Repair benches, refurbishers and small server owners often have SAS drives but only SATA cables. A SAS drive's plug has a bridge between its two tongues that blocks an ordinary SATA socket. These users need a small connector adapter. It goes onto the SAS drive and offers the face of a SATA drive to a data cable, a power lead, or a one-piece 22-way socket. The host already has a SAS controller, and one data port is enough.

Some SATA power leads put 3.3 V on power position 3, which keeps newer SAS drives switched off. The drive must start with these leads too. Drives sit close together, so room is short. Some users fix the adapter to a bracket, others pull it off by hand many times. It needs room for a 28 × 5 mm label.

| Item | Target or limit |
|---|---|
| Volume | 200,000 a year |
| Factory cost | at most 1.50 USD |
| Size: width × length along the drive's mating axis × thickness | at most 55 × 30 × 7 mm |
| Mass | at most 10 g |
| Push onto drive | at most 20 N |
| Pull off drive | 10 to 25 N |
| Axial tug on a cable, adapter screwed down | 40 N, no harm to electrical joints |
| Power | 1.5 A a contact; drive takes 25 W at spin-up |
| Resistance, each path with both matings | at most 30 mΩ |
| Data | 6 Gb/s |
| Life | 250 matings |
| Air | 5 to 40 °C, still |
| Plastics | UL 94 V-0 |
| Drive side | SFF-8482; bridge 4.71 mm wide |
| Cable side | SATA 7 + 15 device plug, ground first |
| Both standards | pitch 1.27 mm; tongues 10.41 and 20.57 wide, 2.41 apart, 1.23 thick, 4.9 long; guide channels 41.1 across, 2.2 high |
| Bracket | two M2.5 screws, 40.5 mm apart, 12.3 mm from the drive connector's stop face |

---

**What the limits mean**

The adapter has 22 positions, joined one to one except power position 3, with a 25 W surge and a 6 Gb/s pair in each direction. On 12 V the surge is 25 / 12 = 2.1 A. If the two main contacts of the rail are bridged, each carries about 1.05 A, inside its 1.5 A.

The mechanical loads are the push onto the drive, the pull off it, and the 40 N cable tug. The tug must not pass through solder.

**Straight through, on a small board**

A right-angled adapter would let the cables leave sideways. But a SATA plug needs a 4.9 mm tongue and a base to hold its contacts, 3.4 mm here. That makes 8.3 mm across a 7 mm limit, so the two faces point opposite ways.

A short cable between two connectors also loses. The connectors take 8.3 and 12.8 mm of the 30 mm. The 8.9 mm left must hold two soldered ends of every wire, with hardly any free wire between them.

The strongest rival is one metal strip per position, from cable blade to drive spring. It saves 44 solder joints. But it gives the data pairs no ground plane, leaves the power rails unbridged, and makes all 23 mm of every contact from spring bronze. I choose separate blades and springs on a two-layer FR4 board, 33.7 × 4.4 × 1 mm, with straight tracks. Position P3 keeps both its contacts but is to get no track, so that 3.3 V on the lead never reaches the drive's P3. The tracks, ground plane and rail bridges aren't in the model yet.

**Springs that survive a crooked push**

The drive's blades are rigid, so the springs belong on this side. Each is 0.3 mm phosphor bronze, 7.3 mm from root to nose, tapering from 0.8 to 0.45 mm wide. Its stiffness is about 1.34 N/mm. The tip rests on a slope in the housing with 0.15 mm of preload, above the slot's roof, where the tongue cannot stub it. The drive lifts it another 0.24 mm: 0.39 × 1.34 = 0.52 N. Root stress is 6 × 0.52 × 7.3 / (0.8 × 0.3²) = 316 MPa.

If the tongue is forced against the slot's roof, stress reaches about 510 MPa. The temper must spring back from at least 550. A beam 0.8 mm wide all along would be 13% stiffer and pass that limit, hence the taper.

Two earth springs, at P4 and P12, stand 0.5 mm ahead, so earth makes first and breaks last.

**Finding the drive and holding on**

Two pointed posts enter the drive's guide channels before the tongue reaches the slot. At full section they are 40.4 mm across, leaving 0.35 mm each way. The slot's chamfered mouth catches 0.43 mm, so the tongue always finds it. A keyway in the upper wall takes the bridge. Upside down, the tongue hits the upper wall.

A latch would add a piece and a release. I use three bumps that stand 0.16 mm above the slot's drafted floor, with a 7° flank on entry and 25° on withdrawal. Over the bumps each spring gives (0.39 + 0.16) × 1.34 = 0.74 N, or 16 N for 22. With friction of 0.2 to 0.3, I estimate 9 to 12 N to push on and 15 to 20 N to pull off.

**The cable face**

The blades only need to conduct, and the cable sockets bring the spring force. The cost aim therefore makes them brass instead of bronze. They lie 0.02 mm under the tongue's face, with tips coined down to 0.1 mm under it, so a socket's springs slide on without catching. Nine blades, including all the grounds, reach 0.5 mm further than the other thirteen. A key at the inner edge of each tongue fixes which way up a socket goes. Channels in two side arms guide a one-piece socket.

**Keeping the tug out of the solder**

Two clipped shells would fit in 7 mm, but any play between shell and connector would be taken up by the solder. Moulding the body round both connectors leaves no assembly clearance. A solid block of this outline is about 3.7 cm³, or 5 g at 1.4 g/cm³, so the mass limit allows a filled body.

Each housing has grooves 0.4 mm deep and 33 mm wide, top and bottom, which the body fills. At 40 N they bear 40 / (2 × 33 × 0.4) = 1.5 MPa.

The body's melt arrives at high pressure and could move the joints. A first shot of V-0 polypropylene at low pressure therefore covers the board. The body is rigid PVC, which is cheap and V-0 without a flame retardant. Its ears, 3.7 mm in radius, carry 3 mm holes for the bracket's screws. A shallow panel of 30 × 6 mm on each flat takes the label.

**Processes at 200,000 a year**

- Contacts: 4.4 million blades and as many springs justify progressive dies. Each contact keeps one strip thickness, apart from the blades' coined tips, with barbs in its outline. Gold over nickel is for the mating life; the cost aim asks for a flash, but 250 matings call for more on the mating areas.
- Plug housing: injection-moulded PBT-GF30 V-0. Slides core the guide channels from the front and the blade seats from the rear.
- Receptacle housing: injection-moulded PA6 V-0. The slot and windows are cored from the front, the spring passages from the rear. Webs go down to 0.35 mm between the spring seats, so the resin must flow freely.
- Rear cover: a PBT-GF30 bar with 0.02 mm of interference all round. It clamps the spring roots and shuts their passages against the melt.
- Board: bought, routed in panels, with no components.

**Order of assembly**

1. Push the blades into the plug housing from the rear.
2. With a dummy tongue in the slot, push in the earth springs, then the others in two passes. Press in the rear cover.
3. Slide both connectors onto the board, so that it lies between the plug's two lugs and against the receptacle. All 44 tails lie on its upper face, so a hot bar solders them. PBT would not bear a reflow oven.
4. Test the circuits while rework is possible.
5. Mould the inner block, trim its gate, then mould the body.
6. Test 21 paths, check that P3 is open, and gauge both faces.

**Check against the brief**

| Target | Verdict |
|---|---|
| Volume | Not shown: dies and moulds suit it, but cavities and cycle times are still to be worked out |
| Cost | Not costed; parts, labour and tooling must be summed against 1.50 USD. Brass blades, a PVC body and a bare board serve it |
| Size | Met: 47.9 × 26.7 × 6.2 mm |
| Mass | Met: about 7 g |
| Push on, pull off | To be tested; estimates 9 to 12 N and 15 to 20 N, with 11 N to pull off if all tolerances fall low; the high end, against 25 N, has yet to be calculated |
| 40 N tug | Joints to be tested; the stresses are low: 3.5 MPa in the data tongue (40 N on 11.6 mm²), 1.5 MPa on average at the grooves, about 2 MPa under the more heavily loaded screw |
| 1.5 A, 25 W | To be tested; estimated rise 12 K with ten paths loaded |
| 30 mΩ | To be tested; estimate 20 mΩ |
| 6 Gb/s | To be tested, once the pairs' tracks are laid out for their impedance |
| 250 matings | Doubtful: a gold flash usually lasts only tens of matings. Thicker gold must be specified, costed and tested |
| Air to 40 °C | Open: 40 + 12 = 52 °C against the PVC's 60 °C leaves 8 K for the drive's own heat, which may well exceed it. Measure a hot drive's connector; above 48 °C the body needs a hotter-rated V-0 plastic |
| V-0 | Not shown: grades must be chosen whose V-0 listing covers their thinnest walls, down to 0.35 mm in the receptacle |
| Drive and cable faces | Given sizes met; complete faces to be checked against the standards' drawings before tooling |
| Ground first | Met: 0.5 mm lead |
| Power leads with 3.3 V on P3 | Not shown until the board's tracks are drawn, with none at P3 |
| Bracket, label | Met |

**Weak spots, accepted or still open**

- The PVC is the coolest-rated piece. A drive that heats its connector above 60 − 12 = 48 °C takes it out of its range; this stays open until the body's plastic is settled.
- The receptacle's thin webs may not fill in PA6. A freer-flowing connector nylon would need the tool rescaled for its shrinkage, so a filling study must settle the resin before the tool is cut.
- The narrowest contact sections, 0.135 mm² in a spring and 0.165 mm² in a blade, run at a high current density.
- After moulding, no joint can be repaired.
- The mating faces are unsealed, and the second port's seven cavities stay empty.

design.py (build123d, millimetres) builds the pieces and their assembly, and ends with product, the parts list, where each made piece names the folder of its shop programs. Its other words: joins: how the copies of a body hold; order: each copy with the way it comes from, and how far; yearly: how many are made in a year; spec: the ratings, loads, sizes and flows of such a product; tools: tool points with their payload.

FILE: design.py
"""SAS (SFF-8482) to SATA inline adapter: two connectors on a small board, moulded over twice."""
from math import cos, radians, sin, tan

from build123d import *


# y runs from the body's face at the plug toward the drive; heights count from the body's middle plane.
# Body
BODY_W, BODY_L, BODY_H = 45, 14, 6.2
NECK_W, NECK_END_W = 37, 36.4
EAR_SPAN, EAR_Y, EAR_R, HOLE_D = 40.5, 6.7, 3.7, 3
PANEL_W, PANEL_L, PANEL_R, PANEL_Y, PANEL_DEPTH = 30, 6, 1, 7.1, 0.2
BODY_DRAFT, BODY_EDGE, BODY_CORNER = 1.5, 0.2, 0.4

# Contact rows of SATA and SFF-8482: S1 to S7, five pitches, P1 to P15
PITCH = 1.27
PINS = {f"S{n}": (n - 13.5) * PITCH for n in range(1, 8)} | {f"P{n}": (n - 2.5) * PITCH for n in range(1, 16)}
FIRST_MATE = ("S1", "S4", "S7", "P4", "P5", "P6", "P10", "P11", "P12")
EARTH_FIRST, STAGGER = ("P4", "P12"), 0.5  # these springs stand ahead of the others
KEY_X = (PINS["S7"] + PINS["P1"]) / 2

# Both housings
HOUSING_H, CORE_DRAFT, LEAD_IN = 4, 0.5, 0.3
FLANGE_L, LOCK_L, LOCK_DEPTH, LOCK_W = 1, 1, 0.4, 33  # grooves in which the body grips the flanges

# Plug: tongues, keys and guide channels of the SATA 7 + 15 device plug
PLUG_W, PLUG_FACE = 42.7, -1
PLUG_REAR, GUIDE_DEPTH = 2.4, 6.9
DATA_W, POWER_W, TONGUE_GAP, TONGUE_L, TONGUE_T, TONGUE_Z = 10.41, 20.57, 2.41, 4.9, 1.23, -1
KEY_W, KEY_H = 1.15, 2.3
ARM_W, ARM_CORNER, ARM_ROOT_R = 3, 0.6, 0.4
GUIDE_SPAN, GUIDE_W, GUIDE_H, GUIDE_LEAD_IN = 41.1, 3.5, 2.2, 0.5
DETENT_X = (PINS["S4"], PINS["P5"], PINS["P11"])
DETENT_W, DETENT_L, DETENT_DEPTH, DETENT_SETBACK = 2.2, 2.4, 0.25, 1.8
LUG_W, LUG_L, LUG_H = 0.8, 2.5, 1.6
PLUG_TIP, TONGUE_TOP = PLUG_FACE - TONGUE_L, TONGUE_Z + TONGUE_T

# Receptacle: slot, keyway and guide posts of SFF-8482
MOUTH, SHROUD_W = 19, 35.4
SOCKET_REAR, BLOCK_W, SLOT_DEPTH = 8, 34.6, 5.1
SLOT_W, SLOT_H, SLOT_Z, ROOF_LEAD_IN = 33.65, 1.5, -1.1, 0.15
KEYWAY_W, KEYWAY_H, KEYWAY_LEAD_IN = 5, 2.55, 0.25
BUMP_W, BUMP_H = 1.6, 0.18
BUMP_L, BUMP_CREST, BUMP_ANGLE = 2.2, 0.3, 25
BUMP_CORE_W, BUMP_CORE_H, BUMP_CORE_Z, BAY_W, BAY_Z = 1.75, 0.4, -1.15, 2.2, -1.3
WINDOW_W, WINDOW_H, WINDOW_Z = 0.65, 0.55, 0.85
WINDOW_DEPTH, PASSAGE_W, PASSAGE_Z, PASSAGE_DRAFT, TIP_ROOM = 2, 0.84, -0.4, 0.75, 0.2
COVER_W, COVER_L, COVER_H, COVER_Z = 33.2, 1.5, 1.15, -0.6
COVER_GRIP, COVER_LEAD_IN = 0.02, 0.15  # the grip is the interference all round
HOLLOW_W, HOLLOW_L = 3, 1
POST_SPAN, POST_H, POST_AHEAD, POINT_L, POINT_SPAN, POINT_SCALE = 40.4, 1.8, 0.5, 1.3, 37.4, 0.25
BULGE_W, BULGE_H, PORT_PITCH, PORT_WINDOW, PORT_Z = 6.6, 0.7, 0.8, 0.4, -1.9
PORT_DEPTH = 2  # a 22-pin adapter has no contacts in the second port; its cavities end blind
POST_TIP, COVER_END = MOUTH + POST_AHEAD + POINT_L, SOCKET_REAR + COVER_L
BUMP_FOOT = MOUTH - TONGUE_L + DETENT_SETBACK  # the edge of the pocket in a tongue that is right home
BUMP_TOP = (BUMP_FOOT + BUMP_H / tan(radians(BUMP_ANGLE)), SLOT_Z + BUMP_H)

# Board and inner mould
BOARD_W, BOARD_T, BOARD_FRONT, BOARD_TOP = 33.7, 1, 3.6, 0.8
INNER_W, INNER_H, INNER_GATE_W, INNER_GATE_H = 35.5, 3.4, 2, 0.8
GATE_SINK, INNER_GATE = (INNER_W - BLOCK_W) / 2, (BLOCK_W / 2, (PLUG_REAR + LUG_L + SOCKET_REAR) / 2, 0)
BOARD_L, BOARD_Z = SOCKET_REAR - BOARD_FRONT, BOARD_TOP - BOARD_T

# Contacts; each has its origin under the end of its tail, and points along +y
STRIP_T, BLADE_W, BLADE_LONG, BLADE_SHORT = 0.3, 0.84, 4.4, 3.9
TIP_W, TIP_L, TIP_R = 0.55, 0.7, 0.2
COIN_L, COIN_DEPTH = 0.4, 0.08
LEAD_W, TAIL_L, WAIST_L = 0.55, 1.6, 1.3
ROOT_L, ROOT_W, BARB_H, SEAT_PLAY = 1.5, 0.9, 0.05, 0.02
JOG_ANGLE, JOG_R, JOG_GAP = 60, 0.3, 0.35
BEAM_ANGLE, BEAM_RUN, BEAM_R, BEAM_W, NOSE_W, RAMP_ANGLE, RAMP_L = 7, 7.5, 0.6, 0.8, 0.45, 37, 1.1
BEAM_FREE = 1.2  # degrees by which a beam is bent further than it sits
BLADE_ROOT, BLADE_TOP = TAIL_L + BOARD_FRONT - PLUG_REAR, TONGUE_TOP - SEAT_PLAY
JOG_DROP = BOARD_TOP + STRIP_T - BLADE_TOP
BLADE_PLACES = {pin: Location((x, BOARD_FRONT + TAIL_L, BOARD_TOP), (0, 0, 180)) for pin, x in PINS.items()}
SPRING_PLACES = {pin: Location((x, SOCKET_REAR - TAIL_L, BOARD_TOP)) for pin, x in PINS.items()}
BOARD_PLACE = Location((0, BOARD_FRONT + BOARD_L / 2, BOARD_Z))

ABOVE = (Align.CENTER, Align.MIN)
BEHIND = (Align.CENTER, Align.MIN, Align.CENTER)


def across(y):
    """The x-z plane at y; it looks toward the plug."""
    return Plane.XZ.offset(-y)


def both_sides(half):
    """A symmetric outline from the points of its right half."""
    return half + [(-x, y) for x, y in reversed(half)]


def barbed_root(y, width):
    """Half a contact's tail and root: a shoulder that plugs the housing's seat at y, and a barb."""
    plain, barb = width / 2, width / 2 + BARB_H
    steps = [(barb, 0), (barb, 0.2), (plain, 0.4), (plain, 0.5), (barb, 0.55), (plain, 0.9)]
    return [(LEAD_W / 2, 0), (LEAD_W / 2, y)] + [(x, y + share * ROOT_L) for x, share in steps]


def blade_end(length):
    return BLADE_ROOT + PLUG_REAR - PLUG_FACE + length


def blade_plan(length):
    """Half a blade; its waist in the housing's base keeps up the impedance of a pair."""
    waist, end = BLADE_ROOT + ROOT_L, blade_end(length)
    return barbed_root(BLADE_ROOT, BLADE_W) + [(BLADE_W / 2, waist), (LEAD_W / 2, waist), (LEAD_W / 2, waist + WAIST_L),
                                               (BLADE_W / 2, waist + WAIST_L), (BLADE_W / 2, end - TIP_L), (TIP_W / 2, end)]


def blade_path(length):
    """The strip's middle line (y, z): the tail, a joggle down from the board, and the blade."""
    knee, z = TAIL_L + JOG_GAP, STRIP_T / 2
    return [(0, z), (knee, z), (knee + JOG_DROP / tan(radians(JOG_ANGLE)), z - JOG_DROP), (blade_end(length), z - JOG_DROP)]


def spring_path(ahead):
    """The strip's middle line (y, z) as it sits: tail and root, the beam, and the ramp beyond its nose."""
    knee, z = TAIL_L + ROOT_L + ahead, STRIP_T / 2
    nose_y, nose_z = knee + BEAM_RUN, z - BEAM_RUN * tan(radians(BEAM_ANGLE))
    ramp = radians(RAMP_ANGLE)
    return [(0, z), (knee, z), (nose_y, nose_z), (nose_y + RAMP_L * cos(ramp), nose_z + RAMP_L * sin(ramp))]


def spring_tip(ahead):
    """The lower edge (y, z) of the ramp's end."""
    (y, z), ramp = spring_path(ahead)[-1], radians(RAMP_ANGLE)
    return y + STRIP_T / 2 * sin(ramp), z - STRIP_T / 2 * cos(ramp)


def spring_plan(ahead):
    """Half a spring; the beam tapers toward its nose, which spreads its stress."""
    nose = spring_path(ahead)[2][0]
    return barbed_root(TAIL_L, ROOT_W) + [(BEAM_W / 2, TAIL_L + ROOT_L), (NOSE_W / 2, nose), (NOSE_W / 2, spring_tip(ahead)[0])]


def formed_strip(path, radius, plan):
    with BuildPart() as strip:
        with BuildSketch(Plane.YZ):
            with BuildLine():
                FilletPolyline(*path, radius=radius + STRIP_T / 2)
            trace(line_width=STRIP_T)
        extrude(amount=PITCH / 2, both=True)
        with BuildSketch() as outline:
            Polygon(*both_sides(plan), align=None)
            fillet(outline.vertices().group_by(Axis.Y)[-1], TIP_R)
        extrude(amount=HOUSING_H, both=True, mode=Mode.INTERSECT)
    return strip.part


def coined_blade(length):
    """The tip's edge is coined down, so that it lies 0.1 under the tongue's face."""
    end, top = blade_end(length), STRIP_T - JOG_DROP
    strip = formed_strip(blade_path(length), JOG_R, blade_plan(length))
    with BuildPart() as blade:
        add(strip)
        with BuildSketch(Plane.YZ):
            Polygon((end - COIN_L, top), (end, top - COIN_DEPTH), (end, top), align=None)
        extrude(amount=BLADE_W / 2, both=True, mode=Mode.SUBTRACT)
    return blade.part


def make_long_blade():
    return coined_blade(BLADE_LONG)


def make_short_blade():
    return coined_blade(BLADE_SHORT)


def make_spring_contact():
    """Spring-hard CuSn8, 1.3 N/mm. Preloaded 0.15 and lifted 0.24 by the drive's blade, it presses with 0.53 N at 320 MPa;
    a tongue forced against the slot's roof brings it to 510 MPa, under yield."""
    return formed_strip(spring_path(0), BEAM_R, spring_plan(0))


def make_earth_contact():
    """The same beam on a longer root: earth makes first and breaks last."""
    return formed_strip(spring_path(STAGGER), BEAM_R, spring_plan(STAGGER))


def make_board():
    with BuildPart() as board:
        with BuildSketch():
            Rectangle(BOARD_W, BOARD_L)
        extrude(amount=BOARD_T)
    return board.part


def lock_grooves(y):
    with BuildPart() as grooves:
        with Locations((0, y, (HOUSING_H - LOCK_DEPTH) / 2), (0, y, (LOCK_DEPTH - HOUSING_H) / 2)):
            Box(LOCK_W, LOCK_L, LOCK_DEPTH, align=BEHIND)
    return grooves.part


def plug_blank():
    """The plug housing's outer shape, without its hollows."""
    with BuildPart() as plug:
        # Base and guide arms
        outer, inner = PLUG_W / 2, PLUG_W / 2 - ARM_W
        with BuildSketch() as plan:
            Polygon(*both_sides([(inner, PLUG_FACE), (inner, PLUG_TIP + ARM_CORNER), (inner + ARM_CORNER, PLUG_TIP),
                                 (outer, PLUG_TIP), (outer, PLUG_REAR)]), align=None)
            fillet(plan.vertices().group_by(Axis.Y)[-2], ARM_ROOT_R)
        extrude(amount=HOUSING_H / 2, both=True)
        add(lock_grooves(PLUG_REAR - FLANGE_L - LOCK_L), mode=Mode.SUBTRACT)
        # Two L-shaped tongues with a lead-in
        with BuildSketch(across(PLUG_FACE)):
            for side, width in ((-1, DATA_W), (1, POWER_W)):
                with Locations((KEY_X + side * (TONGUE_GAP + width) / 2, TONGUE_Z)):
                    Rectangle(width, TONGUE_T, align=ABOVE)
                with Locations((KEY_X + side * (TONGUE_GAP + KEY_W) / 2, TONGUE_Z)):
                    Rectangle(KEY_W, KEY_H, align=ABOVE)
        extrude(amount=TONGUE_L)
        tips = plug.faces().group_by(Axis.Y)[0].filter_by_position(Axis.X, -inner, inner)
        ends = tips.edges().filter_by(Axis.Z).sort_by(Axis.X)
        chamfer([*tips.edges().filter_by(Axis.X), ends[0], ends[-1]], LEAD_IN)
        # Lugs that centre the board; it floats between them lengthwise, which takes up its routed size
        with Locations([(side * (INNER_W - LUG_W) / 2, PLUG_REAR) for side in (-1, 1)]):
            Box(LUG_W, LUG_L, LUG_H, align=BEHIND)
    return plug.part


def make_plug_housing():
    with BuildPart() as plug:
        add(plug_blank())
        # Guide channels for a socket's posts, with funnels
        guides = GridLocations(GUIDE_SPAN - GUIDE_W, 0, 2, 1).local_locations
        with BuildSketch(across(PLUG_TIP)):
            with Locations(guides):
                Rectangle(GUIDE_W, GUIDE_H)
        extrude(amount=-GUIDE_DEPTH, taper=CORE_DRAFT, mode=Mode.SUBTRACT)
        with BuildSketch(across(PLUG_TIP)):
            with Locations(guides):
                Rectangle(GUIDE_W + 2 * GUIDE_LEAD_IN, GUIDE_H + 2 * GUIDE_LEAD_IN)
            Rectangle(GUIDE_SPAN - 2 * GUIDE_W, HOUSING_H, mode=Mode.SUBTRACT)
        extrude(amount=-GUIDE_LEAD_IN, taper=45, mode=Mode.SUBTRACT)
        # A seat for each blade, through the base and on as a groove in the tongue
        side = (BLADE_W + SEAT_PLAY) / 2
        with BuildSketch(Plane.XY.offset(TONGUE_TOP)) as seats:
            for pin, x in PINS.items():
                end = PLUG_FACE - (BLADE_LONG if pin in FIRST_MATE else BLADE_SHORT)
                with Locations((x, 0)):
                    Polygon(*both_sides([(TIP_W / 2, end), (side, end + TIP_L), (side, PLUG_REAR)]), align=None)
            for tips in seats.vertices().group_by(Axis.Y)[:2]:
                fillet(tips, TIP_R)
        extrude(amount=-STRIP_T - SEAT_PLAY, mode=Mode.SUBTRACT)
        # Pockets under the tongues for the detents of the cable sockets
        with Locations([(x, PLUG_TIP + DETENT_SETBACK, TONGUE_Z) for x in DETENT_X]):
            Box(DETENT_W, DETENT_L, 2 * DETENT_DEPTH, align=BEHIND, mode=Mode.SUBTRACT)
    return plug.part


def post_section():
    with BuildSketch() as section:
        Rectangle((POST_SPAN - SHROUD_W) / 2, POST_H)
        chamfer(section.vertices().group_by(Axis.X)[-1], LEAD_IN)
    return section.sketch


def receptacle_blank():
    """The receptacle housing's outer shape, without its hollows."""
    post = post_section()
    point = scale(post, POINT_SCALE)
    with BuildPart() as socket:
        # Pointed guide posts; their full section enters the drive's channels before its tongue meets the mouth
        with BuildSketch(across(MOUTH + POST_AHEAD)) as foot:
            with Locations(((POST_SPAN + SHROUD_W) / 4, 0)):
                add(post)
        with BuildSketch(across(POST_TIP)):
            with Locations((POINT_SPAN / 2, 0)):
                add(point)
        loft()
        extrude(foot.sketch, amount=MOUTH + POST_AHEAD - BODY_L)
        mirror(about=Plane.YZ)
        # Shroud, with the second port's bulge underneath
        with BuildSketch(across(MOUTH)) as section:
            Rectangle(SHROUD_W, HOUSING_H)
            chamfer(section.vertices(), LEAD_IN)
            with Locations((KEY_X, -HOUSING_H / 2 - BULGE_H)):
                Rectangle(BULGE_W, BULGE_H, align=ABOVE)
        extrude(amount=MOUTH - BODY_L)
        # Rear block
        with Locations((0, SOCKET_REAR, 0)):
            Box(BLOCK_W, BODY_L - SOCKET_REAR, HOUSING_H, align=BEHIND)
        add(lock_grooves(COVER_END + FLANGE_L), mode=Mode.SUBTRACT)
    return socket.part


def rear_core(width, height, z, draft, end, corner, angle):
    """A hollow that runs from the cover's pocket to y = end; its floor rises at an angle through corner (y, z)."""
    with BuildPart() as core:
        with BuildSketch(across(COVER_END)):
            with Locations((0, z)):
                Rectangle(width, height, align=ABOVE)
        extrude(amount=COVER_END - end, taper=draft)
        split(bisect_by=Plane((0, *corner), z_dir=(0, -sin(radians(angle)), cos(radians(angle)))))
    return core.part


def passage(ahead):
    """Room for one spring; the ramp's end rests on its slope, preloaded and out of the tongue's way."""
    y, z = spring_tip(ahead)
    tip = (SOCKET_REAR - TAIL_L + y, BOARD_TOP + z)
    return rear_core(PASSAGE_W, BOARD_TOP + STRIP_T - PASSAGE_Z, PASSAGE_Z, PASSAGE_DRAFT, tip[0] + TIP_ROOM, tip, RAMP_ANGLE)


def passages():
    plain, earth = passage(0), passage(STAGGER)
    return [Pos(x, 0) * (earth if pin in EARTH_FIRST else plain) for pin, x in PINS.items()]


def bump_cores():
    """Holes from the rear, through which the detents' flanks are formed."""
    core = rear_core(BUMP_CORE_W, BUMP_CORE_H, BUMP_CORE_Z, CORE_DRAFT, BUMP_TOP[0], BUMP_TOP, BUMP_ANGLE)
    return [Pos(x, 0) * core for x in DETENT_X]


def cover_section():
    """A bar, with a ridge under each spring's root and a foot behind each detent's hole."""
    with BuildSketch() as section:
        with Locations((0, COVER_Z)):
            Rectangle(COVER_W, COVER_H, align=ABOVE)
        with Locations([(x, 0) for x in PINS.values()]):
            Rectangle(PASSAGE_W, BOARD_TOP, align=ABOVE)
        with Locations([(x, BAY_Z) for x in DETENT_X]):
            Rectangle(BAY_W, -BAY_Z, align=ABOVE)
    return section.sketch


def make_receptacle_housing():
    cores, pocket = passages() + bump_cores(), cover_section()
    with BuildPart() as socket:
        add(receptacle_blank())
        # Slot, with a keyway for the drive's bridge; its roof keeps the springs from being overbent
        with BuildSketch(across(MOUTH)):
            with Locations((0, SLOT_Z)):
                Rectangle(SLOT_W, SLOT_H, align=ABOVE)
            with Locations((KEY_X, SLOT_Z)):
                Rectangle(KEYWAY_W, KEYWAY_H, align=ABOVE)
        extrude(amount=SLOT_DEPTH, taper=CORE_DRAFT, mode=Mode.SUBTRACT)
        with BuildSketch(across(MOUTH)):
            with Locations((0, SLOT_Z - LEAD_IN)):
                Rectangle(SLOT_W + 2 * LEAD_IN, LEAD_IN + SLOT_H + ROOF_LEAD_IN, align=ABOVE)
        extrude(amount=2 * LEAD_IN, taper=45, mode=Mode.SUBTRACT)
        with BuildSketch(across(MOUTH)):
            with Locations((KEY_X, SLOT_Z)):
                Rectangle(KEYWAY_W + 2 * KEYWAY_LEAD_IN, KEYWAY_H + ROOF_LEAD_IN, align=ABOVE)
        extrude(amount=2 * KEYWAY_LEAD_IN, taper=45, mode=Mode.SUBTRACT)
        # Three detents; the springs press the tongue down, so that its pockets drop over the steeper flanks
        y, z = BUMP_TOP
        with BuildSketch(*[Plane.YZ.offset(x) for x in DETENT_X]):
            Polygon((BUMP_FOOT, SLOT_Z), (BUMP_FOOT + BUMP_L, SLOT_Z), (y + BUMP_CREST, z), (y, z), align=None)
        extrude(amount=BUMP_W / 2, both=True)
        # Pocket for the rear cover, and over it a T-shaped seat for each root
        with BuildSketch(across(SOCKET_REAR)):
            add(pocket)
            with Locations([(x, BOARD_TOP) for x in PINS.values()]):
                Rectangle(ROOT_W + SEAT_PLAY, STRIP_T, align=ABOVE)
        extrude(amount=-COVER_L, mode=Mode.SUBTRACT)
        add(cores, mode=Mode.SUBTRACT)
        # Hollow between the two rows, in which the vestige of the cover's gate stands free
        with BuildSketch(across(COVER_END)):
            with Locations((KEY_X, COVER_Z)):
                Rectangle(HOLLOW_W, COVER_H, align=ABOVE)
        extrude(amount=-HOLLOW_L, mode=Mode.SUBTRACT)
        # Windows into which the springs' tips lift
        with BuildSketch(across(MOUTH)):
            with Locations([(x, WINDOW_Z) for x in PINS.values()]):
                Rectangle(WINDOW_W, WINDOW_H, align=ABOVE)
        extrude(amount=WINDOW_DEPTH, mode=Mode.SUBTRACT)
        # Cavities of the second port, S8 to S14
        with BuildSketch(across(MOUTH)):
            with Locations((KEY_X, PORT_Z)):
                with GridLocations(PORT_PITCH, 0, 7, 1):
                    Rectangle(PORT_WINDOW, PORT_WINDOW)
        extrude(amount=PORT_DEPTH, mode=Mode.SUBTRACT)
    return socket.part


def make_rear_cover():
    """Pressed in under the springs' roots, it clamps them and shuts their passages; the melt only seats it harder."""
    pocket = cover_section()
    with BuildPart() as cover:
        with BuildSketch(across(SOCKET_REAR)):
            add(pocket)
            offset(amount=COVER_GRIP, kind=Kind.INTERSECTION)
        extrude(amount=-COVER_L)
        chamfer(cover.faces().sort_by(Axis.Y)[-1].edges(), COVER_LEAD_IN)
    return cover.part


def blades(first_mate):
    blade = make_long_blade() if first_mate else make_short_blade()
    return [place * blade for pin, place in BLADE_PLACES.items() if (pin in FIRST_MATE) == first_mate]


def springs(earth_first):
    spring = make_earth_contact() if earth_first else make_spring_contact()
    return [place * spring for pin, place in SPRING_PLACES.items() if (pin in EARTH_FIRST) == earth_first]


def contacts():
    return blades(True) + blades(False) + springs(True) + springs(False)


def inner_blank():
    with BuildPart() as blank:
        with Locations((0, PLUG_REAR)):
            Box(INNER_W, SOCKET_REAR - PLUG_REAR, INNER_H, align=BEHIND)
        # The gate is sunk in a step behind the lug, so that its vestige doesn't thin the body's wall at the screw hole
        with Locations((INNER_W / 2, PLUG_REAR + LUG_L)):
            Box(2 * GATE_SINK, BOARD_L, INNER_H, align=BEHIND, mode=Mode.SUBTRACT)
    return blank.part


def make_inner_mould():
    """Covers the board and its 44 joints, and seals the rear of both housings."""
    inside = [plug_blank(), receptacle_blank(), BOARD_PLACE * make_board(), *contacts()]
    blank = inner_blank()
    with BuildPart() as inner:
        add(blank)
        add(inside, mode=Mode.SUBTRACT)
    return inner.part

def make_body():
    inside = [plug_blank(), receptacle_blank(), inner_blank()]
    with BuildPart() as body:
        # The upper half, drafted from the parting; the rear face shuts square on the receptacle
        with BuildSketch() as plan:
            shoulder = EAR_Y + EAR_R
            Polygon(*both_sides([(BODY_W / 2, 0), (BODY_W / 2, EAR_Y), (NECK_W / 2, EAR_Y), (NECK_W / 2, shoulder),
                                 (NECK_END_W / 2, BODY_L)]), align=None)
            with Locations((0, EAR_Y)):
                SlotCenterToCenter(EAR_SPAN, 2 * EAR_R)
            fillet(plan.vertices().filter_by_position(Axis.Y, 0, EAR_Y - 1), BODY_CORNER)
        extrude(amount=BODY_H / 2)
        draft(body.faces().group_by(Axis.Z)[1].sort_by(Axis.Y)[:-1], Plane.XY, BODY_DRAFT)
        fillet(body.faces().sort_by(Axis.Z)[-1].edges(), BODY_EDGE)
        with Locations((-EAR_SPAN / 2, EAR_Y), (EAR_SPAN / 2, EAR_Y)):
            Cone(HOLE_D / 2, HOLE_D / 2 + BODY_H / 2 * tan(radians(BODY_DRAFT)), BODY_H / 2,
                 align=(Align.CENTER, Align.CENTER, Align.MIN), mode=Mode.SUBTRACT)
        # Label panel
        with BuildSketch(Plane.XY.offset(BODY_H / 2)):
            with Locations((0, PANEL_Y)):
                RectangleRounded(PANEL_W, PANEL_L, PANEL_R)
        extrude(amount=-PANEL_DEPTH, mode=Mode.SUBTRACT)
        mirror(about=Plane.XY)  # the underside is like the top
        # Ribs that back the guide posts
        with BuildSketch(across(BODY_L)) as ribs:
            Rectangle(POST_SPAN, POST_H)
            chamfer(ribs.vertices(), LEAD_IN)
        extrude(amount=BODY_L - shoulder + BODY_EDGE)
        add(inside, mode=Mode.SUBTRACT)
        # The melt closes round the vestige of the inner mould's gate
        with Locations(INNER_GATE):
            Box(GATE_SINK, INNER_GATE_W, INNER_GATE_H, align=(Align.MIN, Align.CENTER, Align.MAX), mode=Mode.SUBTRACT)
    return body.part


if __name__ == "__main__":
    middle = Location((0, 0, BODY_H / 2))
    assembly = Compound(children=[
        middle * make_body(),  # Body-1
        middle * make_inner_mould(),  # Inner mould-1
        middle * BOARD_PLACE * make_board(),  # Board-1
        middle * make_plug_housing(),  # Plug housing-1
        middle * make_receptacle_housing(),  # Receptacle housing-1
        middle * make_rear_cover(),  # Rear cover-1
        *[middle * blade for blade in blades(True)],  # Long blade
        *[middle * blade for blade in blades(False)],  # Short blade
        *[middle * spring for spring in springs(True)],  # Earth contact
        *[middle * spring for spring in springs(False)],  # Spring contact
    ])

BLADES = [f"Long blade-{n + 1}" for n in range(len(FIRST_MATE))] + [f"Short blade-{n + 1}" for n in range(len(PINS) - len(FIRST_MATE))]
EARTHS = [f"Earth contact-{n + 1}" for n in range(len(EARTH_FIRST))]
OTHERS = [f"Spring contact-{n + 1}" for n in range(len(PINS) - len(EARTH_FIRST))]
SPRINGS = EARTHS + OTHERS
HOUSINGS = ["Plug housing-1", "Receptacle housing-1"]

product = {
    "name": "SAS to SATA adapter",
    "yearly": 200000,
    "pieces": {
        "Body": {"folder": "body", "material": "PVC", "finish": "#262626 plastic"},  # rigid PVC is V0 as it is
        "Inner mould": {"folder": "inner_mould", "material": "PP V0", "finish": "white plastic"},
        "Board": {"folder": "board", "material": "FR4", "finish": "green plastic"},
        "Plug housing": {"folder": "plug_housing", "material": "PBT-GF30 V0", "finish": "#3c3c3e plastic"},
        "Receptacle housing": {"folder": "receptacle_housing", "material": "PA6 V0", "finish": "#38383a plastic"},
        "Rear cover": {"folder": "rear_cover", "material": "PBT-GF30 V0", "finish": "#38383a plastic"},
        "Long blade": {"folder": "long_blade", "material": "brass C260", "finish": "gold"},
        "Short blade": {"folder": "short_blade", "material": "brass C260", "finish": "gold"},
        "Spring contact": {"folder": "spring_contact", "material": "phosphor bronze", "finish": "gold"},
        "Earth contact": {"folder": "earth_contact", "material": "phosphor bronze", "finish": "gold"},
    },
    "joins": [  # barbs hold the contacts; a hot bar solders their tails lead-free, as PBT bears no reflow oven
        *[[blade, "Plug housing-1", "press"] for blade in BLADES],
        *[[spring, "Receptacle housing-1", "press"] for spring in SPRINGS],
        ["Rear cover-1", "Receptacle housing-1", "press"],
        *[[contact, "Board-1", "solder"] for contact in BLADES + SPRINGS],
        *[["Inner mould-1", insert, "overmould"] for insert in ["Board-1", "Rear cover-1"] + HOUSINGS + BLADES + SPRINGS],
        *[["Body-1", insert, "overmould"] for insert in ["Inner mould-1"] + HOUSINGS],
    ],
    "order": [
        {"group": "plug", "steps": [{"put": ["Plug housing-1"]}, {"put": BLADES, "from": [0, 1, 0], "travel": 12}]},
        {"group": "receptacle", "steps": [
            {"put": ["Receptacle housing-1"]},
            # Every other spring at a pass; a dummy tongue in the slot lifts their noses, so that their ends land on the seats
            *[{"put": row, "from": [0, -1, 0], "travel": 13} for row in (EARTHS, OTHERS[::2], OTHERS[1::2])],
            {"put": ["Rear cover-1"], "from": [0, -1, 0], "travel": 4}]},
        {"put": ["Board-1"]},
        {"put": ["@plug"], "from": [0, -1, 0], "travel": 6},
        {"put": ["@receptacle"], "from": [0, 1, 0], "travel": 6},
        {"put": ["Inner mould-1"], "from": [0, 0, 1], "travel": 6},
        {"put": ["Body-1"], "from": [0, -1, 0], "travel": 22},
    ],
    "spec": {
        "size": [EAR_SPAN + 2 * EAR_R, POST_TIP - PLUG_TIP, BODY_H], "grams": 7, "volts": 12,
        "mates": [["Plug housing-1", "SATA 7+15 device plug"], ["Receptacle housing-1", "SFF-8482 receptacle"], ["Body-1", f"holes {EAR_SPAN}"]],
        "swap": {"pull": [0, -1, 0], "grip": "Body-1", "tools": False},  # no latch: three detents and the springs' friction hold it, with about 15 N
        "amps": {"Long blade-4": 1.5, "Short blade-13": 1.5, "Spring contact-20": 1.5, "Earth contact-2": 1.5},  # every contact has this rating; one of each kind is listed
    },
}
